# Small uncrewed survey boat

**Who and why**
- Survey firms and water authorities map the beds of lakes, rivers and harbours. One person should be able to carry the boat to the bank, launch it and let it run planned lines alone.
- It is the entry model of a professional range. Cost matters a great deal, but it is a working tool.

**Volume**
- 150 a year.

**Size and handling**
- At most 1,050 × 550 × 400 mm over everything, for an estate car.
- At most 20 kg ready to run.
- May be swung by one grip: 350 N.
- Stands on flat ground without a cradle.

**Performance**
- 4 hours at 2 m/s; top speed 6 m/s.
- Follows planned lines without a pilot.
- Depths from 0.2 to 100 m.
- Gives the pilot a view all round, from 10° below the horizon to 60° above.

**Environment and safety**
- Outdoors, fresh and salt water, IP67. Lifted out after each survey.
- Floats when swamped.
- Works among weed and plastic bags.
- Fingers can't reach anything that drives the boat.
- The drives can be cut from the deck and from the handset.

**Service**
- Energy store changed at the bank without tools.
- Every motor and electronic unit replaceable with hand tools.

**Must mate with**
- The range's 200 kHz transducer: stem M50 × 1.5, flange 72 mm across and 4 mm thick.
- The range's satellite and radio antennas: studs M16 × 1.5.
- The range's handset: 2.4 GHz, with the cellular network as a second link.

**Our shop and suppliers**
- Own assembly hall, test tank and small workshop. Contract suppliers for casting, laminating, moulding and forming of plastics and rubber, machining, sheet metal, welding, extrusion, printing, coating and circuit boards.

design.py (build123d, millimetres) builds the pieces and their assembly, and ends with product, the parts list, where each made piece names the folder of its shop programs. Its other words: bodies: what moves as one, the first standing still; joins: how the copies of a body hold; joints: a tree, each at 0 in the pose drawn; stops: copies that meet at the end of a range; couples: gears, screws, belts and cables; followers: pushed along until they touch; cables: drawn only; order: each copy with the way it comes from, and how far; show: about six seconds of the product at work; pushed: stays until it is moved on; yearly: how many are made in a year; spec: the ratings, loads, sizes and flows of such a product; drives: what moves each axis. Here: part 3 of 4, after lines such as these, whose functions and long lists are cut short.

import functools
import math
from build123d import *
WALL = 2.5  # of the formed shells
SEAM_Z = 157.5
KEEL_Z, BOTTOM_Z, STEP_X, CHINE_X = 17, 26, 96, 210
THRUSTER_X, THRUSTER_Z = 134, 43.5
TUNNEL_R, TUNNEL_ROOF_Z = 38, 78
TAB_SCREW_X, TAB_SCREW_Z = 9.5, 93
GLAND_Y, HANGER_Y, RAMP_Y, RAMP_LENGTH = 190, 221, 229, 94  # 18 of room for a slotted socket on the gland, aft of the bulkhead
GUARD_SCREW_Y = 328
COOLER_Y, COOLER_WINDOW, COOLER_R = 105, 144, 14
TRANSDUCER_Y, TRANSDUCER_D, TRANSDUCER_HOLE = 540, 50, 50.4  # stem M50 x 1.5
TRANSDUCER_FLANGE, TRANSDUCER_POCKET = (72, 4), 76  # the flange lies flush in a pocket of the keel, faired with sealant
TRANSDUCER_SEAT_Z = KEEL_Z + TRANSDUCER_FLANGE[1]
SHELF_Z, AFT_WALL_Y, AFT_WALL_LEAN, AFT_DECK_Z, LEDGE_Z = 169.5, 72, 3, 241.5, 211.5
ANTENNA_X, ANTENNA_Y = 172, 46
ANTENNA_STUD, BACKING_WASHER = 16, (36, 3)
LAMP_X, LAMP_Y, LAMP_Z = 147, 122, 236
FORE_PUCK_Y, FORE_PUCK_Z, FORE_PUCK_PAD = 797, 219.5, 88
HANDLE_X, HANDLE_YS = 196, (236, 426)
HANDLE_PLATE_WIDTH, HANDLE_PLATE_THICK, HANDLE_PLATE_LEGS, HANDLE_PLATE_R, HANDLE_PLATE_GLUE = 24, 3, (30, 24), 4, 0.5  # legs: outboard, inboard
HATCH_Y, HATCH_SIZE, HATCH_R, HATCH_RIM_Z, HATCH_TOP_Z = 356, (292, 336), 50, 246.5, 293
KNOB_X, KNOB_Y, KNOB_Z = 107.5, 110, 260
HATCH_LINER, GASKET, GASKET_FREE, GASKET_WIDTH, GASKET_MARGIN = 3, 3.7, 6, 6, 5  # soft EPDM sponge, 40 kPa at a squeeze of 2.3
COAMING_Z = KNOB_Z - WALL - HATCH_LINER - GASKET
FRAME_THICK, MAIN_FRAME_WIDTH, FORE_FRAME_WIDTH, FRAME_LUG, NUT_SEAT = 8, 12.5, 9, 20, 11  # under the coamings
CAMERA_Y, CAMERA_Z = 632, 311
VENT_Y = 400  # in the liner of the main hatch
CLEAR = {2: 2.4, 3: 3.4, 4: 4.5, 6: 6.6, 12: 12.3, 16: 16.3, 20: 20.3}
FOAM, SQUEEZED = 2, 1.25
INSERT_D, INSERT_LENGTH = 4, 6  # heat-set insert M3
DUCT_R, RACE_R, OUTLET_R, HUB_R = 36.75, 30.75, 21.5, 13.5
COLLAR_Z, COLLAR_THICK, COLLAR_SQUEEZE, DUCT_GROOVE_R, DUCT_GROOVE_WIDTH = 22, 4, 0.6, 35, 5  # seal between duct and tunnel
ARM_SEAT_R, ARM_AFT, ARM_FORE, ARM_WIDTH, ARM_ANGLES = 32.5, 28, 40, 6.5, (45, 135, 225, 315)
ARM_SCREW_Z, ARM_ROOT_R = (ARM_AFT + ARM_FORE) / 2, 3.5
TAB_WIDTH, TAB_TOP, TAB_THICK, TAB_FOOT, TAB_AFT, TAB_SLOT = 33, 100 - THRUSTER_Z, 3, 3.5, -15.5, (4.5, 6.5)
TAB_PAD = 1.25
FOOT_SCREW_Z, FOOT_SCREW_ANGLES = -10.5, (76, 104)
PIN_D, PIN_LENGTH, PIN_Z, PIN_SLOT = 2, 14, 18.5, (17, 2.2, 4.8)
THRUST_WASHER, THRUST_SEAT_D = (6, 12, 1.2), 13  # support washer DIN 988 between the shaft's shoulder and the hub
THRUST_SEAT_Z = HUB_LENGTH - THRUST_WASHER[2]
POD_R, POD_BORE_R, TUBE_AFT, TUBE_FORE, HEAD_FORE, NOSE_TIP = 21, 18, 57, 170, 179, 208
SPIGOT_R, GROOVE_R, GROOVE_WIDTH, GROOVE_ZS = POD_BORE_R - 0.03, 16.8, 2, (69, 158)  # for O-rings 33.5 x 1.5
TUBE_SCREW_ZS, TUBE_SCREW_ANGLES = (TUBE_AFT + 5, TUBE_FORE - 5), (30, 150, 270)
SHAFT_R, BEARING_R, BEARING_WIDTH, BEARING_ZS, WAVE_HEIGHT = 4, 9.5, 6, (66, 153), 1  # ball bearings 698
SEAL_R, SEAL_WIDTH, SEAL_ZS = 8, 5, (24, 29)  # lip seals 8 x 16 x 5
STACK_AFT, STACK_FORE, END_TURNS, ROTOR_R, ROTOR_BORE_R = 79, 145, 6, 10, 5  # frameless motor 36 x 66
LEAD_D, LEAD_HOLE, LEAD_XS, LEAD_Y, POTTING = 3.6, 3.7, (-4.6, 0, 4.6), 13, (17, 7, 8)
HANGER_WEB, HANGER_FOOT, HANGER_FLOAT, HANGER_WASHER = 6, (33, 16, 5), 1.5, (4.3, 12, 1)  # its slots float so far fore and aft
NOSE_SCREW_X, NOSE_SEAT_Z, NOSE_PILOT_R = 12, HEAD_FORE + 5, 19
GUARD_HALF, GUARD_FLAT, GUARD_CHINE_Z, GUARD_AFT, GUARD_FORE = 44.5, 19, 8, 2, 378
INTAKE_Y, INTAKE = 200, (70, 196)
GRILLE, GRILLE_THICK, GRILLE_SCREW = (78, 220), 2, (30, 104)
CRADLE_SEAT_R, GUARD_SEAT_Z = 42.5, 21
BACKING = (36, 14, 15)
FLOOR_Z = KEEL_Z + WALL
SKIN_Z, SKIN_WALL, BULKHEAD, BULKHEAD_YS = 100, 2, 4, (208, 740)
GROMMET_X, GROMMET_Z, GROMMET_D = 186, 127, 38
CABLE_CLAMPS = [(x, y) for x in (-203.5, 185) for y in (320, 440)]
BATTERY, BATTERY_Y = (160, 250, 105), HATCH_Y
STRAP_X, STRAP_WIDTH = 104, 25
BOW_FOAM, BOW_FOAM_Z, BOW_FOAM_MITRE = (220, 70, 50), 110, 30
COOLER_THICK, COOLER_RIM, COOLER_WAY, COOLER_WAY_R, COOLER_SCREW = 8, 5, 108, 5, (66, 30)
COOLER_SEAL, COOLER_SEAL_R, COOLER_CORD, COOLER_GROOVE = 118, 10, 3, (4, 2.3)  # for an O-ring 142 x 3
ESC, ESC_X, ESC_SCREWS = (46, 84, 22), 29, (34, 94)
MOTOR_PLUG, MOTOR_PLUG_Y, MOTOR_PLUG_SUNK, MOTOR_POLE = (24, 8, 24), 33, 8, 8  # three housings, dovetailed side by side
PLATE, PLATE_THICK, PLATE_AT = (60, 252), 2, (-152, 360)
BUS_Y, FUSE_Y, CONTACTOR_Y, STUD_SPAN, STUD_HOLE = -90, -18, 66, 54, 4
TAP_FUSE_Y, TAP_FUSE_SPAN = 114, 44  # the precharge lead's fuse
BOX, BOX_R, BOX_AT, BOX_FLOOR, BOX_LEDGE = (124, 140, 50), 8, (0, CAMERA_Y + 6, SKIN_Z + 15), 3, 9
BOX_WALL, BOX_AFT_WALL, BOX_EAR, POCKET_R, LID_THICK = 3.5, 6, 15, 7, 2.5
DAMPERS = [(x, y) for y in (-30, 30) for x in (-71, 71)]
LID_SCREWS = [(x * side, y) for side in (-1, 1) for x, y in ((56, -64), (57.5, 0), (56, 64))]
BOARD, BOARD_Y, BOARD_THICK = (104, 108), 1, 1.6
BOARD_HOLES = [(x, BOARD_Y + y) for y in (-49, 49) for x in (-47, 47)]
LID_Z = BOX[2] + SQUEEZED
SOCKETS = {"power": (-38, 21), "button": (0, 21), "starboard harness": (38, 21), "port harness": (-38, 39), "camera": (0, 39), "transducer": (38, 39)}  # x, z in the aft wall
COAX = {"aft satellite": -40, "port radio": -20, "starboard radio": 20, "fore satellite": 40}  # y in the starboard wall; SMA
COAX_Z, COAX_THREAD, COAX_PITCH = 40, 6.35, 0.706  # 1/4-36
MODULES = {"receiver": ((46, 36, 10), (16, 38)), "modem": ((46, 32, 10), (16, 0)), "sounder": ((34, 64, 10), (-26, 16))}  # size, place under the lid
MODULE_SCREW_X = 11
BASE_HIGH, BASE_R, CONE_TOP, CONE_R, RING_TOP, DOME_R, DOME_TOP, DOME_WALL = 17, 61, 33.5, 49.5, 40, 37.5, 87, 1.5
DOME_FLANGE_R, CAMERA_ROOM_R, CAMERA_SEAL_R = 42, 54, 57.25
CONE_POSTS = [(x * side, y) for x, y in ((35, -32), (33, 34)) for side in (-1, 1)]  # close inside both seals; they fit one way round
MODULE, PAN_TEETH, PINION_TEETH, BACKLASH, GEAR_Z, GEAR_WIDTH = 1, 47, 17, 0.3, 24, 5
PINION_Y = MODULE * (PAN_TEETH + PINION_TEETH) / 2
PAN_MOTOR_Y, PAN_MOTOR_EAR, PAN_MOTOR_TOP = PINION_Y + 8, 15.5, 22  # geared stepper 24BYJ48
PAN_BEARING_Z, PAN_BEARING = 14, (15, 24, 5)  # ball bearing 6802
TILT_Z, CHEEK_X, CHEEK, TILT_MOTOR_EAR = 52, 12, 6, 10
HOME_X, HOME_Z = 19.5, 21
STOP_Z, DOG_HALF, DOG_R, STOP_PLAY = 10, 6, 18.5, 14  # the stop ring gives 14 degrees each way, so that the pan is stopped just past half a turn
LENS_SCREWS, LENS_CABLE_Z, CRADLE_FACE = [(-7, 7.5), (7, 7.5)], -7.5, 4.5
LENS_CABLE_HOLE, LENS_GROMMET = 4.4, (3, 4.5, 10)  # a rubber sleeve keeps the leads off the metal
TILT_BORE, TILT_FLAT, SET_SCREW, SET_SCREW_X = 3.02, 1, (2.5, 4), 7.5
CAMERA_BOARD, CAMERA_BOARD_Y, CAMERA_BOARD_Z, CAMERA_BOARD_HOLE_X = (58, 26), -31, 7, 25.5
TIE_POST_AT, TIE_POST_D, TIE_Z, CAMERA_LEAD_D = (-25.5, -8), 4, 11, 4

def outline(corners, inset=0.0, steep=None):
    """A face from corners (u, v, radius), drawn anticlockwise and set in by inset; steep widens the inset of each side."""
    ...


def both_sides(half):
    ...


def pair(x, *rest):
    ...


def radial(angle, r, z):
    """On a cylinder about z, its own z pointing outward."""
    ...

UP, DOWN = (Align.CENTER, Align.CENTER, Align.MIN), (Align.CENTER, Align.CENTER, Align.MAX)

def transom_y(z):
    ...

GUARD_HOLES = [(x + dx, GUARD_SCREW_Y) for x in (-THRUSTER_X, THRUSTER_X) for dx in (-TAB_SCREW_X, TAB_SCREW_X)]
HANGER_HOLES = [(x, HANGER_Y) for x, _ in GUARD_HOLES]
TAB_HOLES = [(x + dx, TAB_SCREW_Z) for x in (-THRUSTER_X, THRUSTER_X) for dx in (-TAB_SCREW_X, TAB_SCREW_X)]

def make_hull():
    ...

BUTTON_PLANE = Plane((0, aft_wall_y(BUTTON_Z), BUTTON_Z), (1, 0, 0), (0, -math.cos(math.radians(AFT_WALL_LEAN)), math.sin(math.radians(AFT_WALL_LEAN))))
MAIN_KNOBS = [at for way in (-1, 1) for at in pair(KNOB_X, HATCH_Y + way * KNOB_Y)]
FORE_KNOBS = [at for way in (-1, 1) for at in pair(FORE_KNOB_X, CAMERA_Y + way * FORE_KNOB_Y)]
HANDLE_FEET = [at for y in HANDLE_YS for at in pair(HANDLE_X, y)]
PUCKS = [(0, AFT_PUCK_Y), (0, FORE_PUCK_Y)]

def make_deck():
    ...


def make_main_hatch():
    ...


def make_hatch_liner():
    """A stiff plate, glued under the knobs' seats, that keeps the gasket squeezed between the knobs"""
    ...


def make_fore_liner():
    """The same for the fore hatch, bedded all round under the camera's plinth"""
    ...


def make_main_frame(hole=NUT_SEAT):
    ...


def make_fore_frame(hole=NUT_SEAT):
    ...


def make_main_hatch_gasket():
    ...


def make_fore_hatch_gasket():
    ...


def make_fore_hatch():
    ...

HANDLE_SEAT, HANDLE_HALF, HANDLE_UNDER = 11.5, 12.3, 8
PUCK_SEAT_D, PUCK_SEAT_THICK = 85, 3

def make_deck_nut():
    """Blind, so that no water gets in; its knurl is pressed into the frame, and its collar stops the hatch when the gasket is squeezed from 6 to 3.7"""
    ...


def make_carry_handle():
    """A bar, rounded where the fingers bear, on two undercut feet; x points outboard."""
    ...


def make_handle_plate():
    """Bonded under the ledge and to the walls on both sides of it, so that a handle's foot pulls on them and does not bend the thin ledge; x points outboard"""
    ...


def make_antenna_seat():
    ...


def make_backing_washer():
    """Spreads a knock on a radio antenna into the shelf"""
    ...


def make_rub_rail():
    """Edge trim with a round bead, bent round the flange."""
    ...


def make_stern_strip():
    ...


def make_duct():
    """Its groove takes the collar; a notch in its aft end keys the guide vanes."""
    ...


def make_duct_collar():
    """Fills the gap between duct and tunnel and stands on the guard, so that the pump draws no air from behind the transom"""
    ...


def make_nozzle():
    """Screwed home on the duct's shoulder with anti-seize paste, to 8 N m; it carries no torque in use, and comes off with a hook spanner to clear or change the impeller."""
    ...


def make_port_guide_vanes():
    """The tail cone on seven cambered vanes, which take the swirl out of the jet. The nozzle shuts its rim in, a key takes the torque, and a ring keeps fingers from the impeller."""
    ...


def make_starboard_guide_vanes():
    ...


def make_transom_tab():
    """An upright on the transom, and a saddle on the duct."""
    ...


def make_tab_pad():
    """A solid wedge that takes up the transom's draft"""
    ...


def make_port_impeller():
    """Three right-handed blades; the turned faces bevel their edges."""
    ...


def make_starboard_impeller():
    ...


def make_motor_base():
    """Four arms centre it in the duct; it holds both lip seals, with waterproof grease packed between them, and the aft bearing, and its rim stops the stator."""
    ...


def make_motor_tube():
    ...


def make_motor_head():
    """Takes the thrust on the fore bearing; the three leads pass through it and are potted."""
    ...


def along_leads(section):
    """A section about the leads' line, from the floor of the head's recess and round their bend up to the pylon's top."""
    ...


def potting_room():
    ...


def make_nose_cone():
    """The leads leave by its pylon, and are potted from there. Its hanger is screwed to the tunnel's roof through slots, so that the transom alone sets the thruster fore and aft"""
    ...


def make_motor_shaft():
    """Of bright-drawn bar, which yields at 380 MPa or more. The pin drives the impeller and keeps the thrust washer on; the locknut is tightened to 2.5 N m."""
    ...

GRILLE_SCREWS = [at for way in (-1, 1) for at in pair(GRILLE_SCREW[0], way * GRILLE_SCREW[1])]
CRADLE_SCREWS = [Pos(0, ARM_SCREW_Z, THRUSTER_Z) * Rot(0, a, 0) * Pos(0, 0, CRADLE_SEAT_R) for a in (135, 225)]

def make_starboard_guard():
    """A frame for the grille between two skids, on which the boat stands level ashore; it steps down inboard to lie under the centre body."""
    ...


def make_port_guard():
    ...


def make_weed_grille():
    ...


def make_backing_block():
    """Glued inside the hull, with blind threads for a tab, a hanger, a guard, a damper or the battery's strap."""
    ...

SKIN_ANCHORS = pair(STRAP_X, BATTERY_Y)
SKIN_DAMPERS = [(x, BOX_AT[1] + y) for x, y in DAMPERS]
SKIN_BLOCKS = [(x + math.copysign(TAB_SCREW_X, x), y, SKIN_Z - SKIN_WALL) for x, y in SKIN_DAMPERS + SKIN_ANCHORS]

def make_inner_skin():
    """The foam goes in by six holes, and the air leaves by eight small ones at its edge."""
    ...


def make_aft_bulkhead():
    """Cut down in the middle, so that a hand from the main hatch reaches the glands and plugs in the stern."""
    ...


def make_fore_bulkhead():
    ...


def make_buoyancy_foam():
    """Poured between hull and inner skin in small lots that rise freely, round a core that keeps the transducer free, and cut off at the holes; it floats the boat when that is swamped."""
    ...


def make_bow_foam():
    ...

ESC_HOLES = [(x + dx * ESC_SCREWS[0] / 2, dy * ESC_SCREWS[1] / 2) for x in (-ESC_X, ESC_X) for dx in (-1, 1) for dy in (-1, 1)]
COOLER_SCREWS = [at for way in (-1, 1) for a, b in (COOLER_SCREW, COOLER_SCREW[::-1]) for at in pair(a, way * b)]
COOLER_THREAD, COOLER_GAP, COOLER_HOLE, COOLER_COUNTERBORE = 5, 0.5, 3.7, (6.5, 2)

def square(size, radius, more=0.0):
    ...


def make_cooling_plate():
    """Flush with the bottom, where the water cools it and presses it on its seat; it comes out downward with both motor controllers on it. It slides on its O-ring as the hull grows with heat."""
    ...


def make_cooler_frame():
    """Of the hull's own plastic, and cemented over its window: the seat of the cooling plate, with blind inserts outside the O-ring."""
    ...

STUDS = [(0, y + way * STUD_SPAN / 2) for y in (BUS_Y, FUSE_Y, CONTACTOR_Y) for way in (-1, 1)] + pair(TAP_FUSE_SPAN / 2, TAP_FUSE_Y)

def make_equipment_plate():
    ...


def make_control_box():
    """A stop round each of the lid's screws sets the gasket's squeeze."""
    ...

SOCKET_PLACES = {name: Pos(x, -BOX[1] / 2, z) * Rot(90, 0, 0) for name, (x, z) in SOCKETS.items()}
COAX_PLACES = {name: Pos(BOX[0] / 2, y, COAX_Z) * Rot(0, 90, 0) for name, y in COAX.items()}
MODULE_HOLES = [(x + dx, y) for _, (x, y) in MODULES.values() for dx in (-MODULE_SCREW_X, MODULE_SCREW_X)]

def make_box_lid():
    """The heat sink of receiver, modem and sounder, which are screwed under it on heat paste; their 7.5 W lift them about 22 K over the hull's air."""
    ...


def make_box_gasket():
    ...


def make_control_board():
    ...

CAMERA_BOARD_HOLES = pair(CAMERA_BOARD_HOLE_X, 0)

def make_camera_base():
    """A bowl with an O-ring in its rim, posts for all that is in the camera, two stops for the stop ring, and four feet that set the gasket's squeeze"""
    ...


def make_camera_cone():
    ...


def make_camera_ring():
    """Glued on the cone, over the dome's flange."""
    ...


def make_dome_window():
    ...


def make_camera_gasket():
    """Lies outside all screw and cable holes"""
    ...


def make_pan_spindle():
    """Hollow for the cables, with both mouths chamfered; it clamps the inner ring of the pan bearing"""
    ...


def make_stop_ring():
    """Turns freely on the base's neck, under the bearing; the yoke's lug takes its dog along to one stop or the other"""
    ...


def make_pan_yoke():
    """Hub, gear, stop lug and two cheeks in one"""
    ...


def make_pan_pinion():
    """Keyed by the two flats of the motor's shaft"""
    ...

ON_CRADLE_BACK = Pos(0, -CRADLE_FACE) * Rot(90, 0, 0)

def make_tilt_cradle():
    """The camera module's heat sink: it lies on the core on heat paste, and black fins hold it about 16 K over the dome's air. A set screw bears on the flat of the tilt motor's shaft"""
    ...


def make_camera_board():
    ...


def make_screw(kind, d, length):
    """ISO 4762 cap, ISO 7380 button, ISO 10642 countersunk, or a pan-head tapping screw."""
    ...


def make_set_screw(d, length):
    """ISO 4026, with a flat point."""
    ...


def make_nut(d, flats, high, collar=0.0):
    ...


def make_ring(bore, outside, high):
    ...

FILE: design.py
def make_inner_ring():
    return make_round((SHAFT_R, 0), (5.75, 0), (5.75, 2), (6.3, 2), (6.3, 4), (5.75, 4), (5.75, BEARING_WIDTH), (SHAFT_R, BEARING_WIDTH))


def make_outer_ring():
    return make_round((5.8, 0), (BEARING_R, 0), (BEARING_R, BEARING_WIDTH), (5.8, BEARING_WIDTH), (5.8, 4.02), (6.35, 4.02), (6.35, 1.98), (5.8, 1.98))


def make_insert():
    with BuildPart() as p:
        Cylinder(INSERT_D / 2, INSERT_LENGTH, align=DOWN)
        Hole(1.5)
    return p.part


def make_pin(d, length):
    with BuildPart() as p:
        Cylinder(d / 2, length, align=UP)
        chamfer(p.edges().filter_by(GeomType.CIRCLE), d / 10)
    return p.part


def make_o_ring(bore, cord):
    with BuildPart() as p:
        Torus((bore + cord) / 2, cord / 2)
    return p.part


def make_round(*corners):
    """A bought part that is round, from its profile (r, z) or (r, z, radius)."""
    with BuildPart() as p:
        revolve(Plane.XZ * outline([(*c, 0)[:3] for c in corners]), Axis.Z)
    return p.part


def make_lip_seal():
    """Its rubber coat is 0.2 larger than its seat; the lip faces the water."""
    return make_round((SHAFT_R - 0.2, 0.6), (5, 0.6), (5, 3.4), (6.6, 3.4), (6.6, 0), (SEAL_R + 0.1, 0), (SEAL_R + 0.1, SEAL_WIDTH), (SHAFT_R + 0.4, SEAL_WIDTH), (SHAFT_R + 0.4, 2.2), (SHAFT_R - 0.2, 1.2))


def make_stator():
    r, bore, low, high = POD_BORE_R - 0.02, ROTOR_R + 0.5, STACK_AFT - END_TURNS, STACK_FORE + END_TURNS
    return make_round((bore + 0.5, low, 2), (16, low, 2), (16, STACK_AFT), (r, STACK_AFT), (r, STACK_FORE), (16, STACK_FORE), (16, high, 2), (bore + 0.5, high, 2),
                      (bore + 0.5, STACK_FORE), (bore, STACK_FORE), (bore, STACK_AFT), (bore + 0.5, STACK_AFT))


def make_potting():
    """Round the three leads for 25 mm, from inside the head to the pylon's top, so that no water creeps along them into the motor."""
    room, leads = potting_room(), [along_leads(Pos(x, 0) * Face(Wire.make_circle(LEAD_D / 2))) for x in LEAD_XS]
    with BuildPart() as p:
        add(room)
        add(leads, mode=Mode.SUBTRACT)
    return p.part


GLAND_THREAD, GLAND_HIGH, GLAND_BORE, GLAND_INSERT_Z = 9, 24, 15, 14
GLAND_WAYS = [tuple(Vector(0, 3.2).rotate(Axis.Z, angle))[:2] for angle in (120, 0, 240)]


def make_cable_gland():
    """Its cap nut is inside the hull, and squeezes a split insert round the three leads; below that they lie free, and give as the thruster is set and as the hull grows with heat."""
    with BuildPart() as p:
        with BuildSketch():
            RegularPolygon(12, 6, major_radius=False)
        extrude(amount=4)
        with BuildSketch(Plane.XY.offset(8)):
            RegularPolygon(12, 6, major_radius=False)
        extrude(amount=9)
        revolve(Plane.XZ * outline([(0, GLAND_INSERT_Z, 0), (GLAND_BORE / 2, GLAND_INSERT_Z, 0), (GLAND_BORE / 2, -GLAND_THREAD, 0), (10, -GLAND_THREAD, 0), (10, 8, 0), (11.5, 8, 0), (11.5, GLAND_HIGH, 4), (0, GLAND_HIGH, 0)]), Axis.Z)
        Cylinder(GLAND_BORE / 2, GLAND_INSERT_Z, align=UP, mode=Mode.SUBTRACT)
        with Locations(*GLAND_WAYS):
            Hole(LEAD_D / 2)
    return p.part


def make_thruster_plug():
    """Its housings slide apart, and pass the opened gland one at a time."""
    wide, deep, high = MOTOR_PLUG
    with BuildPart() as p:
        Box(wide + 0.04, deep, high, align=UP)
        with Locations(*((k * MOTOR_POLE, 0, high) for k in (-1, 0, 1))):
            Hole(LEAD_D / 2 + 0.5, 4)
    return p.part


def make_cooler_seal():
    with BuildPart() as p:
        path = square(COOLER_SEAL, COOLER_SEAL_R).outer_wire()
        with BuildSketch(Plane(path @ 0, z_dir=path % 0)):
            Circle(COOLER_CORD / 2)
        sweep(path=path)
    return p.part


def make_knob():
    with BuildPart() as p:
        with BuildSketch(Plane.XY.offset(10.5)):
            Circle(11.8)
            with PolarLocations(14.2, 6, 30):
                Circle(4, mode=Mode.SUBTRACT)
        extrude(amount=11)
        revolve(Plane.XZ * outline([(0, 0, 0), (12, 0, 0), (12, 19, 0), (5, 21, 25), (0, 21, 0)]), Axis.Z, mode=Mode.INTERSECT)
        Cylinder(7.5, 10.5, align=UP)
        Cylinder(3, 16, align=DOWN)
    return p.part


DECK_RING, DECK_RING_DEPTH = (20, 2), 1.5  # the O-ring in the foot of each antenna and lamp
FOOT_GROOVE = [(9.6, 0), (9.6, DECK_RING_DEPTH), (12.4, DECK_RING_DEPTH), (12.4, 0)]
LAMP_STUD, LAMP_PLUG = 12, 24


def make_radio_antenna():
    return make_round((0, -ANTENNA_STUD), (8, -ANTENNA_STUD), (8, 0), *FOOT_GROOVE, (17, 0), (15, 75.5, 1.2), (13, 75.5), (13, 78.5, 1), (6.2, 83.7, 18), (0, 83.7))


def make_satellite_antenna():
    return make_round((0, -17), (8, -17), (8, 0), *FOOT_GROOVE, (31.5, 0), (31.3, 23, 9.5), (0, 23))


def make_lamp_base():
    return make_round((0, 7 - LAMP_STUD), (4, 7 - LAMP_STUD), (4, -LAMP_STUD), (6, -LAMP_STUD), (6, 0), *FOOT_GROOVE, (17.5, 0), (17.5, 6.3, 0.6), (0, 6.3))


def make_lamp_plug():
    """Screwed into the lamp's stud from below, after its nut."""
    return make_round((0, -LAMP_PLUG), (2.8, -LAMP_PLUG), (4.5, -16), (4.5, -8), (5, -8), (5, 0), (4, 0), (4, 6), (0, 6))


def make_lamp_lens():
    return make_round((0, 0), (14.3, 0), (6.2, 11.4, 11.8), (0, 11.4))


def make_power_button():
    return make_round((0, -30), (9, -30), (9, -18), (11, -18), (11, 0), (12.2, 0), (12.2, 1), (10, 2.5), (8.2, 2.5), (8.2, 1.2), (6.8, 1.2), (6.8, 2.5, 0.3), (0, 2.5))


def make_vent():
    return make_round((0, -10), (6, -10), (6, 0), (8.5, 0), (8.5, 6, 2), (0, 6))


TRANSDUCER_HIGH, TRANSDUCER_THREAD, TRANSDUCER_RING = 38, 24, (58, 2)


def make_transducer():
    """Put in from below, so that the water and any knock press its flange and O-ring on the hull; a nut inside holds it."""
    r, (flange_d, flange), ring_r = TRANSDUCER_D / 2, TRANSDUCER_FLANGE, sum(TRANSDUCER_RING) / 2
    ring_groove = [(ring_r + 1.4, flange), (ring_r + 1.4, flange - DECK_RING_DEPTH), (ring_r - 1.4, flange - DECK_RING_DEPTH), (ring_r - 1.4, flange)]
    return make_round((0, 0), (flange_d / 2, 0, 1), (flange_d / 2, flange), *ring_groove, (r, flange), (r, 30, 4), (5, 30), (5, TRANSDUCER_HIGH), (0, TRANSDUCER_HIGH))


def make_grommet(hole, bore, wall):
    lip = hole / 2 + 0.75 * wall
    return make_round((bore / 2, -2, 1), (lip, -2, 1), (lip, 0), (hole / 2, 0), (hole / 2, wall), (lip, wall), (lip, wall + 2, 1), (bore / 2, wall + 2, 1))


def make_cable_clamp():
    with BuildPart() as p:
        Box(40, 12, 8.5, align=UP)
        with Locations((0, 0, 5)):
            Box(36, 12, 4, mode=Mode.SUBTRACT)
    return p.part


def make_cable_tie():
    """Round the post and the lead beside it."""
    with BuildPart() as p:
        with BuildSketch():
            with Locations((CAMERA_LEAD_D / 2, 0)):
                for band, mode in ((2, Mode.ADD), (0, Mode.SUBTRACT)):
                    SlotCenterToCenter(CAMERA_LEAD_D, TIE_POST_D + band, mode=mode)
        extrude(amount=2.5)
    return p.part


DAMPER_HIGH = BOX_AT[2] - SKIN_Z


def make_damper():
    return make_round((0, -10), (2, -10), (2, 0), (7.5, 0), (7.5, DAMPER_HIGH), (2, DAMPER_HIGH), (2, DAMPER_HIGH - 6), (0, DAMPER_HIGH - 6))


PLUG_LENGTH, SOCKET_NOSE, SOCKET_DEPTH, COAX_LENGTH, COAX_DEPTH = 34, 12, BOX_AFT_WALL + 4, 18, BOX_WALL + 6


def make_socket():
    return make_round((0, -SOCKET_DEPTH), (6, -SOCKET_DEPTH), (6, 0), (8, 0), (8, 3), (6, 3), (6, SOCKET_NOSE), (0, SOCKET_NOSE))


def make_plug():
    return make_round((0, SOCKET_NOSE), (6, SOCKET_NOSE), (6, 5), (7.4, 5), (7.4, 16), (6, 16), (6, 26), (3.5, PLUG_LENGTH), (0, PLUG_LENGTH))


def make_coax_socket():
    return make_round((0, -COAX_DEPTH), (COAX_THREAD / 2, -COAX_DEPTH), (COAX_THREAD / 2, 0), (5, 0), (5, 2), (3.2, 2), (3.2, 4), (4.5, 4), (4.5, 11), (2.6, 11), (2.6, COAX_LENGTH), (0, COAX_LENGTH))


def make_module(name):
    with BuildPart() as p:
        Box(*MODULES[name][0], align=UP)
        fillet(p.edges().filter_by(Axis.Z), 2)
        with Locations(*pair(MODULE_SCREW_X, 0)):
            Cylinder(1.5, 6, align=UP, mode=Mode.SUBTRACT)
    return p.part


ESC_FLANGE = 4


def make_motor_controller():
    with BuildPart() as p:
        with BuildSketch():
            RectangleRounded(ESC[0], ESC_SCREWS[1] + 9, 4)
            with GridLocations(*ESC_SCREWS, 2, 2):
                Circle(CLEAR[3] / 2, mode=Mode.SUBTRACT)
        extrude(amount=ESC_FLANGE)
        with BuildSketch():
            RectangleRounded(*ESC[:2], 4)
        extrude(amount=ESC[2])
        chamfer(p.faces().sort_by(Axis.Z)[-1].edges(), 2)
        with Locations((0, MOTOR_PLUG_Y, ESC[2] - MOTOR_PLUG_SUNK)):
            Box(*MOTOR_PLUG, align=UP, mode=Mode.SUBTRACT)
    return p.part


POWER_PARTS = {"bus": ((44, 24, 14), BUS_Y), "fuse": ((50, 38, 18), FUSE_Y), "contactor": ((46, 40, 38), CONTACTOR_Y), "tap fuse": ((34, 14, 16), TAP_FUSE_Y)}
POST_X, POST_HIGH, EAR = 13, 6, 3


def make_power_part(name):
    """A housing with two ears, and two terminal posts on top."""
    size = POWER_PARTS[name][0]
    with BuildPart() as p:
        with BuildSketch():
            SlotOverall(STUD_SPAN + 14, 14, rotation=90)
            with GridLocations(0, STUD_SPAN, 1, 2):
                Circle(CLEAR[4] / 2, mode=Mode.SUBTRACT)
        extrude(amount=EAR)
        with BuildSketch():
            RectangleRounded(*size[:2], 4)
        extrude(amount=size[2])
        with Locations(*pair(POST_X, 0)):
            Cylinder(7.5, size[2] + POST_HIGH, align=UP)
    return p.part


def make_precharge_fuse():
    """A housing with two ears, and on top a screw terminal at each side of the fuse's cover."""
    size = POWER_PARTS["tap fuse"][0]
    with BuildPart() as p:
        with BuildSketch():
            SlotOverall(TAP_FUSE_SPAN + 12, 12)
            with GridLocations(TAP_FUSE_SPAN, 0, 2, 1):
                Circle(CLEAR[4] / 2, mode=Mode.SUBTRACT)
        extrude(amount=EAR)
        with BuildSketch():
            RectangleRounded(*size[:2], 2)
        extrude(amount=size[2])
        with Locations(*pair(POST_X, 0)):
            Cylinder(3.5, size[2] + POST_HIGH, align=UP)
        Box(14, 8, size[2] + 12, align=UP)
    return p.part


BATTERY_Z, BATTERY_PLUG_AT, BATTERY_PLUG = FLOOR_Z + SKIN_WALL, (-50, -85), (12, 23, 22)
BATTERY_TOP, PLUG_SUNK, POLE_Y = BATTERY_Z + BATTERY[2], 8, 6


def make_battery():
    with BuildPart() as p:
        with BuildSketch():
            RectangleRounded(*BATTERY[:2], 12)
        extrude(amount=BATTERY[2])
        fillet(p.edges().filter_by(Plane.XY), 4)
        # its handle, under which the strap passes
        extrude(Pos(0, 0, BATTERY[2]) * (Plane.YZ * outline([*both_sides([(60, 0, 0), (56, 42, 14)]), *reversed(both_sides([(48, 0, 0), (46, 32, 6)]))])), 11, both=True)
        with Locations((*BATTERY_PLUG_AT, BATTERY[2] - PLUG_SUNK)):
            Box(*BATTERY_PLUG, align=UP, mode=Mode.SUBTRACT)
    return p.part


def make_battery_plug():
    with BuildPart() as p:
        Box(BATTERY_PLUG[0] + 0.04, *BATTERY_PLUG[1:], align=UP)
        with GridLocations(0, 2 * POLE_Y, 1, 2):
            Hole(3.5)
    return p.part


WEBBING, ANCHOR_THICK, ANCHOR_REACH, ANCHOR_BAR = 1.4, 1.5, 12, (8, 12)


def make_strap_anchor():
    """An angle with a slot for the strap; x points outboard from its screw."""
    t, reach, (low, high) = ANCHOR_THICK, ANCHOR_REACH, ANCHOR_BAR
    with BuildPart() as p:
        extrude(Plane.XZ * outline([(-reach, 0, 2 * t), (8, 0, 0), (8, t, 0), (t - reach, t, t), (t - reach, high, 0), (-reach, high, 0)]), STRAP_WIDTH / 2 + 4, both=True)
        with Locations((-reach, 0, low)):
            Box(4 * t, STRAP_WIDTH + 1.5, 3.5, align=DOWN, mode=Mode.SUBTRACT)
        Hole(CLEAR[4] / 2)
    return p.part


def make_battery_strap():
    """Each end is threaded through its anchor and tied back round the bar."""
    over, edge, bar_x, (low, high) = BATTERY_TOP - SKIN_Z, BATTERY[0] / 2, STRAP_X - ANCHOR_REACH + ANCHOR_THICK / 2, ANCHOR_BAR
    with BuildPart() as p:
        with BuildSketch(Plane.XZ):
            under = both_sides([(bar_x - 1.8, high - 1, 0), (edge + 1, over, 4)])
            add(outline([*both_sides([(bar_x, high, 0), (edge + 1.8, over + WEBBING, 5)]), *reversed(under)]))
            with Locations(*pair(bar_x, (low + high) / 2)):
                RectangleRounded(ANCHOR_THICK + 2 * WEBBING, high - low + 2 * WEBBING, WEBBING)
                Rectangle(ANCHOR_THICK, high - low, mode=Mode.SUBTRACT)
        extrude(amount=STRAP_WIDTH / 2, both=True)
        with BuildSketch(Plane.XY.offset(over)):
            RectangleRounded(55, STRAP_WIDTH + 8, 6)
        extrude(amount=10)
    return p.part


def make_pan_motor():
    """Its origin is on the shaft, level with the ears' top."""
    with BuildPart() as p:
        with Locations((0, PAN_MOTOR_Y - PINION_Y)):
            Cylinder(12, 18.8, align=DOWN)
        with BuildSketch():
            with Locations((0, PAN_MOTOR_Y - PINION_Y)):
                SlotOverall(2 * PAN_MOTOR_EAR + 6, 6)
                with Locations(*pair(PAN_MOTOR_EAR, 0)):
                    Circle(1.6, mode=Mode.SUBTRACT)
        extrude(amount=-0.8)
        Cylinder(3.8, 1.5, align=UP)
        with Locations((0, 0, 1.5)):
            Cylinder(2.55, 6, align=DOWN, mode=Mode.SUBTRACT)
    return p.part


def make_pan_motor_shaft():
    with BuildPart() as p:
        with Locations((0, 0, -4.4)):
            Cylinder(2.5, 12, align=UP)
        with Locations(*pair(2.5, 0, GEAR_Z - PAN_MOTOR_TOP)):
            Box(2, 6, 8, align=UP, mode=Mode.SUBTRACT)
    return p.part


def make_tilt_motor():
    """Its origin is on the shaft, in the face of its flange."""
    with BuildPart() as p:
        Cylinder(7.5, 14.5, align=UP)
        with BuildSketch():
            SlotOverall(2 * TILT_MOTOR_EAR + 5, 6)
            with Locations(*pair(TILT_MOTOR_EAR, 0)):
                Circle(1.2, mode=Mode.SUBTRACT)
        extrude(amount=0.8)
        Cylinder(1.55, 6, align=UP, mode=Mode.SUBTRACT)
    return p.part


def make_tilt_motor_shaft():
    with BuildPart() as p:
        with Locations((0, 0, 5.9)):
            Cylinder(1.5, 18, align=DOWN)
        with Locations((0, -TILT_FLAT - 1, -CHEEK)):
            Box(4, 2, 8, align=DOWN, mode=Mode.SUBTRACT)
    return p.part


def make_camera_module():
    with BuildPart() as p:
        with BuildSketch(Plane.XZ):
            RectangleRounded(19, 21, 2)
        extrude(amount=-11)
        with BuildSketch(Plane.XZ):
            Circle(7)
        extrude(amount=-23)
        with BuildSketch(Plane.XZ):
            with Locations(*LENS_SCREWS):
                Circle(1)
        extrude(amount=-5, mode=Mode.SUBTRACT)
    return p.part


def make_home_switch():
    with BuildPart() as p:
        Box(4, 5, 1.5, align=UP)
    return p.part


# ======== Places ========
FLIP = Rot(180, 0, 0)
THRUSTERS = [Location(Plane((x, 0, THRUSTER_Z), (-1, 0, 0), (0, 1, 0))) for x in (-THRUSTER_X, THRUSTER_X)]  # port, starboard
GUARDS = [Pos(x, 0) for x in (-THRUSTER_X, THRUSTER_X)]
HULL_BLOCKS = [guard * place for place in (Pos(0, WALL + transom_y(TAB_SCREW_Z - BACKING[1] / 2), TAB_SCREW_Z) * Rot(90, 0, 0), Pos(0, GUARD_SCREW_Y, BOTTOM_Z + WALL) * FLIP) for guard in GUARDS]
ROOF_BLOCKS = [guard * Pos(0, HANGER_Y, TUNNEL_ROOF_Z + WALL) * FLIP for guard in GUARDS]
IN_BOX, IN_CAMERA, ON_PLATE = Pos(BOX_AT), Pos(0, CAMERA_Y, CAMERA_Z), Pos(*PLATE_AT, SKIN_Z)
ON_TILT_MOTOR = IN_CAMERA * Pos(CHEEK_X + CHEEK, 0, TILT_Z) * Rot(0, 90, 0)
ON_PAN_MOTOR = IN_CAMERA * Pos(0, PINION_Y, PAN_MOTOR_TOP)
KNOB_SEATS = [(*at, KNOB_Z) for at in MAIN_KNOBS + FORE_KNOBS]

PUCK_SEATS = [(*at, z) for at, z in zip(PUCKS, (AFT_DECK_Z, FORE_PUCK_Z))]
PUCK_FEET = [(x, y, z + PUCK_SEAT_THICK) for x, y, z in PUCK_SEATS]
LAMPS, ANTENNAS = pair(LAMP_X, LAMP_Y, LAMP_Z), pair(ANTENNA_X, ANTENNA_Y, SHELF_Z)
COOLER_TOP, COOLER_SEAT_Z, LINER_Z, FRAME_Z, WASHER = KEEL_Z + COOLER_THICK, KEEL_Z + COOLER_RIM, COAMING_Z + GASKET, COAMING_Z - WALL - FRAME_THICK, 1.6
HANDLE_SEATS = [(*at, LEDGE_Z) for at in HANDLE_FEET]
UNDER_HANGER, MOTOR_PLUG_Z = TUNNEL_ROOF_Z - HANGER_FOOT[2], COOLER_TOP + ESC[2] - MOTOR_PLUG_SUNK
GASKET_SUNK, FOAM_SUNK = (GASKET_FREE - GASKET) / 2, (FOAM - SQUEEZED) / 2  # gaskets stand at their free thickness, midway in their gaps


def in_thrusters(*places):
    return [thruster * place for thruster in THRUSTERS for place in places or [Pos()]]


def at_each(places, piece):
    return [(place if isinstance(place, Location) else Pos(place)) * piece for place in places]


def under_deck(seats, washer=0):
    return [Pos(x, y, z - WALL - washer) * FLIP for x, y, z in seats]


if __name__ == "__main__":
    sunk, button_3x6, button_3x8, button_4x16, tapping = (make_screw(*size) for size in (("sunk", 3, 8), ("button", 3, 6), ("button", 3, 8), ("button", 4, 16), ("pan", 2.2, 6.5)))
    socket, plug = make_socket(), make_plug()
    assembly = Compound(children=[
        Location() * make_hull(),  # Hull-1
        Location() * make_deck(),  # Deck-1
        Location() * make_rub_rail(),  # Rub rail-1
        Pos(0, 0, SEAM_Z) * make_stern_strip(),  # Stern strip-1
        Location() * make_main_hatch(),  # Main hatch-1
        Pos(0, HATCH_Y, LINER_Z) * make_hatch_liner(),  # Hatch liner-1
        Pos(0, HATCH_Y, COAMING_Z - GASKET_SUNK) * make_main_hatch_gasket(),  # Main hatch gasket-1
        Pos(0, VENT_Y, LINER_Z + HATCH_LINER) * make_vent(),  # Vent-1
        Pos(0, CAMERA_Y) * make_fore_hatch(),  # Fore hatch-1
        Pos(0, CAMERA_Y, COAMING_Z - GASKET_SUNK) * make_fore_hatch_gasket(),  # Fore hatch gasket-1
        Pos(0, CAMERA_Y, LINER_Z) * make_fore_liner(),  # Fore liner-1
        Pos(0, HATCH_Y, FRAME_Z) * make_main_frame(),  # Main frame-1
        Pos(0, CAMERA_Y, FRAME_Z) * make_fore_frame(),  # Fore frame-1
        *at_each([(x, y, LINER_Z) for x, y, _ in KNOB_SEATS], make_deck_nut()),  # Deck nut
        *at_each(KNOB_SEATS, make_ring(6.4, 18, WASHER)),  # Knob washer
        *at_each([(x, y, z + WASHER) for x, y, z in KNOB_SEATS], make_knob()),  # Knob
        *at_each([Pos(side * HANDLE_X, sum(HANDLE_YS) / 2, LEDGE_Z) * Rot(0, 0, 90 - 90 * side) for side in (-1, 1)], make_carry_handle()),  # Carry handle
        *at_each([(*at, LEDGE_Z + HANDLE_SEAT) for at in HANDLE_FEET], make_ring(6.4, 12, WASHER)),  # Handle washer
        *at_each([(*at, LEDGE_Z + HANDLE_SEAT + WASHER) for at in HANDLE_FEET], make_screw("cap", 6, 30)),  # Handle screw
        *at_each([Pos(x, y, z - WALL) * Rot(0, 0, 180 * (x < 0)) for x, y, z in HANDLE_SEATS], make_handle_plate()),  # Handle plate
        *at_each(under_deck(HANDLE_SEATS, HANDLE_PLATE_THICK), make_ring(6.4, 12, WASHER)),  # Handle backing washer
        *at_each(under_deck(HANDLE_SEATS, HANDLE_PLATE_THICK + WASHER), make_nut(6, 10, 5.2, 1.8)),  # Handle nut
        *at_each(ANTENNAS, make_radio_antenna()),  # Radio antenna
        *at_each(PUCK_SEATS, make_antenna_seat()),  # Antenna seat
        *at_each(PUCK_FEET, make_satellite_antenna()),  # Satellite antenna
        *at_each([(x, y, z + DECK_RING_DEPTH / 2) for x, y, z in ANTENNAS + PUCK_FEET + LAMPS], make_o_ring(*DECK_RING)),  # Deck O-ring
        *at_each(under_deck(ANTENNAS), make_backing_washer()),  # Backing washer
        *at_each(under_deck(ANTENNAS, BACKING_WASHER[1]) + under_deck(PUCK_SEATS), make_nut(16, 24, 8)),  # Antenna nut
        Pos(LAMPS[0]) * make_lamp_base(),  # Port lamp-1
        Pos(LAMPS[0]) * Pos(0, 0, 6.3) * make_lamp_lens(),  # Port lamp lens-1
        Pos(LAMPS[1]) * make_lamp_base(),  # Starboard lamp-1
        Pos(LAMPS[1]) * Pos(0, 0, 6.3) * make_lamp_lens(),  # Starboard lamp lens-1
        *at_each([*under_deck(LAMPS), Pos(0, VENT_Y, LINER_Z) * FLIP], make_nut(12, 18, 6)),  # Thin nut
        *at_each([(x, y, z - LAMP_STUD) for x, y, z in LAMPS], make_lamp_plug()),  # Lamp plug
        Location(BUTTON_PLANE) * make_power_button(),  # Power button-1
        Location(BUTTON_PLANE.offset(1.2)) * make_ring(13.6, 16.4, 1.2),  # Power button ring-1
        Location(BUTTON_PLANE.offset(-WALL - 3)) * make_nut(22, 25, 3),  # Power button nut-1
        # Thrusters
        *at_each(in_thrusters(), make_duct()),  # Duct
        *at_each(in_thrusters(Pos(0, 0, COLLAR_Z - COLLAR_THICK / 2)), make_duct_collar()),  # Duct collar
        *at_each(in_thrusters(), make_nozzle()),  # Nozzle
        THRUSTERS[0] * make_port_guide_vanes(),  # Port guide vanes-1
        THRUSTERS[1] * make_starboard_guide_vanes(),  # Starboard guide vanes-1
        *at_each(in_thrusters(), make_transom_tab()),  # Transom tab
        *at_each(in_thrusters(Pos(0, TAB_SCREW_Z - THRUSTER_Z, -TAB_PAD)), make_tab_pad()),  # Tab pad
        *at_each(in_thrusters(*(radial(a, DUCT_R + TAB_FOOT - 0.15, FOOT_SCREW_Z) for a in FOOT_SCREW_ANGLES)), sunk),  # Saddle screw
        *at_each([Pos(x, -TAB_PAD - TAB_THICK, z) * Rot(90, 0, 0) for x, z in TAB_HOLES], button_4x16),  # Tab screw
        *at_each(in_thrusters(), make_motor_base()),  # Motor base
        *at_each(in_thrusters(), make_motor_tube()),  # Motor tube
        *at_each(in_thrusters(), make_motor_head()),  # Motor head
        *at_each(in_thrusters(), make_nose_cone()),  # Nose cone
        *at_each(in_thrusters(), make_stator()),  # Motor stator
        *at_each(in_thrusters(Pos(0, 0, STACK_AFT)), make_ring(2 * ROTOR_BORE_R, 2 * ROTOR_R, STACK_FORE - STACK_AFT)),  # Motor rotor
        *at_each(in_thrusters(), make_motor_shaft()),  # Motor shaft
        *at_each(in_thrusters(*(Pos(0, 0, z) for z in BEARING_ZS)), make_inner_ring()),  # Shaft bearing inner
        *at_each(in_thrusters(*(Pos(0, 0, z) for z in BEARING_ZS)), make_outer_ring()),  # Shaft bearing outer
        *at_each(in_thrusters(Pos(0, 0, BEARING_ZS[0] - WAVE_HEIGHT)), make_ring(14.5, 18.7, WAVE_HEIGHT)),  # Wave washer
        *at_each(in_thrusters(*(Pos(0, 0, z) for z in SEAL_ZS)), make_lip_seal()),  # Lip seal
        *at_each(in_thrusters(*(Pos(0, 0, z) for z in GROOVE_ZS)), make_o_ring(33.5, 1.5)),  # Motor O-ring
        *at_each(in_thrusters(), make_potting()),  # Lead potting
        *at_each([Pos(*at, UNDER_HANGER) * FLIP for at in HANGER_HOLES], make_ring(*HANGER_WASHER)),  # Hanger washer
        *at_each([Pos(*at, UNDER_HANGER - HANGER_WASHER[2]) * FLIP for at in HANGER_HOLES], button_4x16),  # Hanger screw
        *at_each(in_thrusters(*(radial(a, POD_R - 0.15, z) for z in TUBE_SCREW_ZS for a in TUBE_SCREW_ANGLES)), sunk),  # Tube screw
        *at_each(in_thrusters(*(Pos(at) for at in pair(NOSE_SCREW_X, 0, NOSE_SEAT_Z))), make_screw("cap", 3, 10)),  # Nose screw
        *at_each(in_thrusters(*(radial(a, DUCT_R - 0.15, ARM_SCREW_Z) for a in ARM_ANGLES[:2])), make_screw("sunk", 3, 10)),  # Arm screw
        THRUSTERS[0] * make_port_impeller(),  # Port impeller-1
        THRUSTERS[1] * make_starboard_impeller(),  # Starboard impeller-1
        *at_each(in_thrusters(Pos(0, 0, THRUST_SEAT_Z)), make_ring(*THRUST_WASHER)),  # Thrust washer
        *at_each(in_thrusters(radial(0, -PIN_LENGTH / 2, PIN_Z)), make_pin(PIN_D, PIN_LENGTH)),  # Drive pin
        *at_each(in_thrusters(FLIP), make_ring(6.4, 12, WASHER)),  # Impeller washer
        *at_each(in_thrusters(Pos(0, 0, -WASHER) * FLIP), make_nut(6, 10, 5.2, 1.8)),  # Impeller nut
        GUARDS[0] * make_port_guard(),  # Port guard-1
        GUARDS[1] * make_starboard_guard(),  # Starboard guard-1
        *at_each([guard * place for guard in GUARDS for place in CRADLE_SCREWS], make_screw("cap", 3, 16)),  # Cradle screw
        *at_each([Pos(*at, GUARD_SEAT_Z) * FLIP for at in GUARD_HOLES], make_ring(*HANGER_WASHER)),  # Guard washer
        *at_each([Pos(*at, GUARD_SEAT_Z - HANGER_WASHER[2]) * FLIP for at in GUARD_HOLES], button_4x16),  # Guard screw
        *at_each([guard * Pos(0, INTAKE_Y, GUARD_CHINE_Z - GRILLE_THICK) for guard in GUARDS], make_weed_grille()),  # Weed grille
        *at_each([guard * Pos(x, INTAKE_Y + y, GUARD_CHINE_Z) * FLIP for guard in GUARDS for x, y in GRILLE_SCREWS], make_insert()),  # Guard insert
        *at_each([guard * Pos(x, INTAKE_Y + y, GUARD_CHINE_Z - GRILLE_THICK) * FLIP for guard in GUARDS for x, y in GRILLE_SCREWS], button_3x8),  # Grille screw
        *at_each(HULL_BLOCKS + ROOF_BLOCKS + SKIN_BLOCKS, make_backing_block()),  # Backing block
        *at_each(pair(THRUSTER_X, GLAND_Y, TUNNEL_ROOF_Z + WALL), make_cable_gland()),  # Cable gland
        *at_each([Pos(at) * FLIP for at in pair(THRUSTER_X, GLAND_Y, TUNNEL_ROOF_Z)], make_nut(20, 26, 6)),  # Gland nut
        *at_each(pair(ESC_X, COOLER_Y + MOTOR_PLUG_Y, MOTOR_PLUG_Z), make_thruster_plug()),  # Thruster plug
        # Inside the hull
        Location() * make_inner_skin(),  # Inner skin-1
        Location(Plane.XZ.offset(-BULKHEAD_YS[0] - BULKHEAD)) * make_aft_bulkhead(),  # Aft bulkhead-1
        Location(Plane.XZ.offset(-BULKHEAD_YS[1] - BULKHEAD)) * make_fore_bulkhead(),  # Fore bulkhead-1
        *at_each([Pos(at) * Rot(-90, 0, 0) for at in pair(GROMMET_X, BULKHEAD_YS[0], GROMMET_Z)], make_grommet(GROMMET_D, GROMMET_D - 5, BULKHEAD)),  # Bulkhead grommet
        *at_each([(*at, SKIN_Z) for at in CABLE_CLAMPS], make_cable_clamp()),  # Cable clamp
        Location() * make_buoyancy_foam(),  # Buoyancy foam-1
        Pos(0, BULKHEAD_YS[1] + BULKHEAD + BOW_FOAM[1] / 2, BOW_FOAM_Z + BOW_FOAM[2] / 2) * make_bow_foam(),  # Bow foam-1
        Pos(0, TRANSDUCER_Y, KEEL_Z) * make_transducer(),  # Transducer-1
        Pos(0, TRANSDUCER_Y, TRANSDUCER_SEAT_Z - DECK_RING_DEPTH / 2) * make_o_ring(*TRANSDUCER_RING),  # Transducer O-ring-1
        Pos(0, TRANSDUCER_Y, TRANSDUCER_SEAT_Z + WALL) * make_nut(TRANSDUCER_D, 60, 8),  # Transducer nut-1
        Pos(0, COOLER_Y, KEEL_Z) * make_cooling_plate(),  # Cooling plate-1
        Pos(0, COOLER_Y, FLOOR_Z) * make_cooler_frame(),  # Cooler frame-1
        Pos(0, COOLER_Y, COOLER_SEAT_Z - COOLER_GROOVE[1] / 2) * make_cooler_seal(),  # Cooler O-ring-1
        *at_each([Pos(x, COOLER_Y + y, COOLER_SEAT_Z) * FLIP for x, y in COOLER_SCREWS], make_insert()),  # Cooler insert
        *at_each([Pos(x, COOLER_Y + y, KEEL_Z + COOLER_COUNTERBORE[1]) * FLIP for x, y in COOLER_SCREWS], button_3x8),  # Cooler screw
        *at_each(pair(ESC_X, COOLER_Y, COOLER_TOP), make_motor_controller()),  # Motor controller
        *at_each([(x, COOLER_Y + y, COOLER_TOP + ESC_FLANGE) for x, y in ESC_HOLES], button_3x8),  # Controller screw
        ON_PLATE * make_equipment_plate(),  # Equipment plate-1
        *at_each([ON_PLATE * Pos(at) for at in STUDS], make_pin(4, 12)),  # Plate stud
        ON_PLATE * Pos(0, BUS_Y, PLATE_THICK) * make_power_part("bus"),  # Bus bar-1
        ON_PLATE * Pos(0, FUSE_Y, PLATE_THICK) * make_power_part("fuse"),  # Fuse holder-1
        ON_PLATE * Pos(0, CONTACTOR_Y, PLATE_THICK) * make_power_part("contactor"),  # Contactor-1
        ON_PLATE * Pos(0, TAP_FUSE_Y, PLATE_THICK) * make_precharge_fuse(),  # Precharge fuse-1
        *at_each([ON_PLATE * Pos(*at, PLATE_THICK + EAR) for at in STUDS], make_nut(4, 7, 3.2, 1.8)),  # Locknut
        Pos(0, BATTERY_Y, BATTERY_Z) * make_battery(),  # Battery-1
        Pos(0, BATTERY_Y, BATTERY_TOP - PLUG_SUNK) * Pos(BATTERY_PLUG_AT) * make_battery_plug(),  # Battery plug-1
        Pos(0, BATTERY_Y, SKIN_Z) * make_battery_strap(),  # Battery strap-1
        *at_each([Pos(x, y, SKIN_Z) * Rot(0, 0, 180 * (x < 0)) for x, y in SKIN_ANCHORS], make_strap_anchor()),  # Strap anchor
        *at_each([(*at, SKIN_Z + ANCHOR_THICK) for at in SKIN_ANCHORS], make_screw("button", 4, 12)),  # Strap screw
        # Control box
        *at_each([(*at, SKIN_Z) for at in SKIN_DAMPERS], make_damper()),  # Damper
        IN_BOX * make_control_box(),  # Control box-1
        *at_each([IN_BOX * Pos(*at, BOX_FLOOR) for at in DAMPERS], make_screw("button", 4, 8)),  # Damper screw
        IN_BOX * Pos(0, 0, BOX_LEDGE) * make_control_board(),  # Control board-1
        *at_each([IN_BOX * Pos(*at, BOX_LEDGE + BOARD_THICK) for at in BOARD_HOLES], button_3x6),  # Board screw
        IN_BOX * Pos(*MODULES["receiver"][1], LID_Z) * FLIP * make_module("receiver"),  # Satellite receiver-1
        IN_BOX * Pos(*MODULES["modem"][1], LID_Z) * FLIP * make_module("modem"),  # Modem-1
        IN_BOX * Pos(*MODULES["sounder"][1], LID_Z) * FLIP * make_module("sounder"),  # Sounder-1
        *at_each([IN_BOX * Pos(*at, LID_Z + LID_THICK) for at in MODULE_HOLES], button_3x8),  # Module screw
        IN_BOX * SOCKET_PLACES["power"] * socket,  # Power socket-1
        IN_BOX * SOCKET_PLACES["power"] * plug,  # Power plug-1
        IN_BOX * SOCKET_PLACES["button"] * socket,  # Button socket-1
        IN_BOX * SOCKET_PLACES["button"] * plug,  # Button plug-1
        IN_BOX * SOCKET_PLACES["starboard harness"] * socket,  # Starboard harness socket-1
        IN_BOX * SOCKET_PLACES["starboard harness"] * plug,  # Starboard harness plug-1
        IN_BOX * SOCKET_PLACES["port harness"] * socket,  # Port harness socket-1
        IN_BOX * SOCKET_PLACES["port harness"] * plug,  # Port harness plug-1
        IN_BOX * SOCKET_PLACES["camera"] * socket,  # Camera socket-1
        IN_BOX * SOCKET_PLACES["camera"] * plug,  # Camera plug-1
        IN_BOX * SOCKET_PLACES["transducer"] * socket,  # Transducer socket-1
        IN_BOX * SOCKET_PLACES["transducer"] * plug,  # Transducer plug-1
        *at_each([IN_BOX * place for place in COAX_PLACES.values()], make_coax_socket()),  # Coaxial socket
        IN_BOX * Pos(0, 0, BOX[2] - FOAM_SUNK) * make_box_gasket(),  # Box gasket-1
        IN_BOX * Pos(0, 0, LID_Z) * make_box_lid(),  # Box lid-1
        *at_each([IN_BOX * Pos(*at, LID_Z + LID_THICK) for at in LID_SCREWS], button_3x8),  # Lid screw
        # Camera
        IN_CAMERA * Pos(0, 0, -SQUEEZED - FOAM_SUNK) * make_camera_gasket(),  # Camera gasket-1
        IN_CAMERA * make_camera_base(),  # Camera base-1
        IN_CAMERA * Pos(0, 0, BASE_HIGH - 0.75) * make_o_ring(2 * CAMERA_SEAL_R - 2.5, 2.5),  # Camera O-ring-1
        IN_CAMERA * make_camera_cone(),  # Camera cone-1
        *at_each([IN_CAMERA * Pos(*at, BASE_HIGH) * FLIP for at in CONE_POSTS], make_insert()),  # Cone insert
        *at_each([IN_CAMERA * Pos(*at, -SQUEEZED - WALL) * FLIP for at in CONE_POSTS], make_screw("cap", 3, 25)),  # Cone screw
        IN_CAMERA * make_camera_ring(),  # Camera ring-1
        IN_CAMERA * make_dome_window(),  # Dome window-1
        IN_CAMERA * Pos(0, CAMERA_BOARD_Y, CAMERA_BOARD_Z) * make_camera_board(),  # Camera board-1
        *at_each([IN_CAMERA * Pos(x, CAMERA_BOARD_Y, CAMERA_BOARD_Z + BOARD_THICK) for x, _ in CAMERA_BOARD_HOLES], tapping),  # Camera board screw
        IN_CAMERA * Pos(*TIE_POST_AT, TIE_Z) * make_cable_tie(),  # Cable tie-1
        IN_CAMERA * Pos(HOME_X, 0, HOME_Z) * make_home_switch(),  # Pan home switch-1
        IN_CAMERA * Pos(HOME_X, 0, GEAR_Z) * make_pin(3, 1.5),  # Home magnet-1
        IN_CAMERA * make_pan_spindle(),  # Pan spindle-1
        IN_CAMERA * Pos(0, 0, 1) * make_nut(12, 18, 6),  # Spindle nut-1
        IN_CAMERA * Pos(0, 0, PAN_BEARING_Z) * make_ring(PAN_BEARING[0], 17.9, PAN_BEARING[2]),  # Pan bearing inner-1
        IN_CAMERA * Pos(0, 0, PAN_BEARING_Z) * make_ring(18, *PAN_BEARING[1:]),  # Pan bearing outer-1
        IN_CAMERA * Pos(0, 0, STOP_Z) * make_stop_ring(),  # Stop ring-1
        IN_CAMERA * make_pan_yoke(),  # Pan yoke-1
        ON_PAN_MOTOR * make_pan_motor(),  # Pan motor-1
        ON_PAN_MOTOR * make_pan_motor_shaft(),  # Pan motor shaft-1
        *at_each([IN_CAMERA * Pos(at) for at in pair(PAN_MOTOR_EAR, PAN_MOTOR_Y, PAN_MOTOR_TOP)], make_screw("pan", 2.9, 9.5)),  # Pan motor screw
        IN_CAMERA * Pos(0, PINION_Y, GEAR_Z) * make_pan_pinion(),  # Pan pinion-1
        ON_TILT_MOTOR * make_tilt_motor(),  # Tilt motor-1
        ON_TILT_MOTOR * make_tilt_motor_shaft(),  # Tilt motor shaft-1
        *at_each([ON_TILT_MOTOR * Pos(at) for at in pair(TILT_MOTOR_EAR, 0, 0.8)], tapping),  # Tilt motor screw
        IN_CAMERA * Pos(0, 0, TILT_Z) * make_tilt_cradle(),  # Tilt cradle-1
        IN_CAMERA * Pos(-CHEEK_X - 4.4, 0, TILT_Z) * Rot(0, 90, 0) * make_pin(3, 12),  # Tilt pin-1
        IN_CAMERA * Pos(0, CRADLE_FACE, TILT_Z + LENS_CABLE_Z) * Rot(90, 0, 0) * make_ring(*LENS_GROMMET),  # Cradle grommet-1
        IN_CAMERA * Pos(0, CRADLE_FACE, TILT_Z) * make_camera_module(),  # Camera module-1
        *at_each([IN_CAMERA * Pos(0, 0, TILT_Z) * ON_CRADLE_BACK * Pos(at) for at in LENS_SCREWS], make_screw("cap", 2, 12)),  # Lens screw
        IN_CAMERA * Pos(SET_SCREW_X, -TILT_FLAT - SET_SCREW[1], TILT_Z) * Rot(90, 0, 0) * make_set_screw(*SET_SCREW),  # Tilt set screw-1
    ])


# ======== Wiring ========
# Rails: 29.6 V (33.6 V full) from the battery by the XT90 plug, 10 mm2, the 80 A fuse and the 100 A contactor, 58 A in all;
#          6 mm2 on to each 60 A motor controller, and three leads of 4 mm2 from it to its stator, 29 A, 38 A peak
#        29.6 V, 0.8 A from the 5 A way of the fuse holder to the control board, where the deck button switches it
#        29.6 V, 1 A peak back from the control board to the contactor's load post: the precharge, through 34 ohm;
#          the post feeds this thin lead only through a 2 A fuse, which 53 mm of the 6 mm2 cable join to it
#        12 V, 1.5 A made on the control board: modem and sounder, and with a fuse each the contactor coil, each lamp, button ring and camera
#        5 V, 0.6 A and 3.3 V, 0.15 A made on the control board: satellite receiver, motor controllers' signal side (a fuse each), processor, sensors
#        3.3 V, 0.02 A made on the camera board: its processor and the home switch
# Thrusters: sensorless; each controller takes pulses by its side's harness and stops when they fail. Each thruster's leads pass a gland in the tunnel's roof, and plug into its controller in the dry.
# Start: the processor charges the controllers' 2 mF for 0.4 s, and closes the contactor once it reads the load side within 3 V of the battery.
# Stop: the deck button takes the supply off the control board, and the contactor drops; the processor drops it on the handset's motor lock or a fault,
#       and on a lost link it steers home. A load side that stays live shows a welded contact: the pulses stay off, and the handset is warned.
# Pan and tilt motors: a double bridge each on the camera board; home switches and the camera module's supply plug into the same board, which one lead joins to the control box.
# Video: Ethernet on two twisted pairs from the camera module, by the camera plug, straight to the modem.
# Transducer: the sounder. Satellite antennas: the receiver. Radio antennas: the modem. Lamps: a transistor each on the control board.
# The controllers' leads have plugs, and 150 of slack so that the cooling plate can be lowered; the modules' leads have 80, so that the box's lid can be lifted and they can be unplugged;
def cable(d, colour, *corners, bodies=(), bend=None):
    """A cable through corners, each rounded; bodies names those that carry its first corners, the hull carries the rest."""
    spots = [Vector(c) for c in corners]
    ways = [(b - a).normalized() for a, b in zip(spots, spots[1:])]
    on, r = [*bodies, *["hull"] * len(spots)], bend or 3.6 * d
    marks = [(on[0], spots[0], ways[0])]
    for body, spot, a, b in zip(on[1:], spots[1:], ways, ways[1:]):
        half = math.radians(a.get_angle(b)) / 2
        if half < 0.001:
            continue
        reach = r * math.tan(half)
        marks += [(body, spot - a * reach, a), (body, spot + (b - a).normalized() * (r / math.cos(half) - r), (a + b).normalized()), (body, spot + b * reach, b)]
    marks.append(("hull", spots[-1], ways[-1]))
    return {"d": d, "finish": f"{colour} rubber", "through": [[body, [round(v, 2) for v in at], [round(v, 3) for v in way]] for body, at, way in marks]}

def twin(apart, *corners, bodies=()):
    return [cable(1.1, colour, *(Vector(c) + Vector(apart) * way for c in corners), bodies=bodies) for colour, way in (("red", -0.5), ("black", 0.5))]


def in_box(*spots):
    return [Vector(BOX_AT) + Vector(s) for s in spots]


def in_camera(*spots):
    return [Vector(0, CAMERA_Y, CAMERA_Z) + Vector(s) for s in spots]


def from_plug(name, *spots, turn=14):
    x, z = SOCKETS[name]
    return [*in_box((x, -BOX[1] / 2 - PLUG_LENGTH, z), (x, -BOX[1] / 2 - PLUG_LENGTH - turn, z)), *spots]


def from_coax(name, *spots, turn=14):
    return [*in_box((BOX[0] / 2 + COAX_LENGTH, COAX[name], COAX_Z), (BOX[0] / 2 + COAX_LENGTH + turn, COAX[name], COAX_Z)), *spots]


def through_bulkhead(side, dx, dz, fore=20, aft=20):
    return [(side * GROMMET_X + dx, BULKHEAD_YS[0] + y, GROMMET_Z + dz) for y in (BULKHEAD + fore, -aft)]


def post(name, side, rise, dx=0, dy=0):
    """A terminal post, and the place above it where its cable turns."""
    size, y = POWER_PARTS[name]
    top = Vector(PLATE_AT[0] + side * POST_X + dx, PLATE_AT[1] + y + dy, SKIN_Z + PLATE_THICK + size[2] + POST_HIGH)
    return [top, top + Vector(0, 0, rise)]


def lug(name, side, dx, dy):
    """A place beside a terminal post, at the height of its ring lugs."""
    return post(name, side, 0, dx, dy)[0] - Vector(0, 0, 2)


def down_to(x, y, z, rise):
    return [(x, y, z + rise), (x, y, z)]
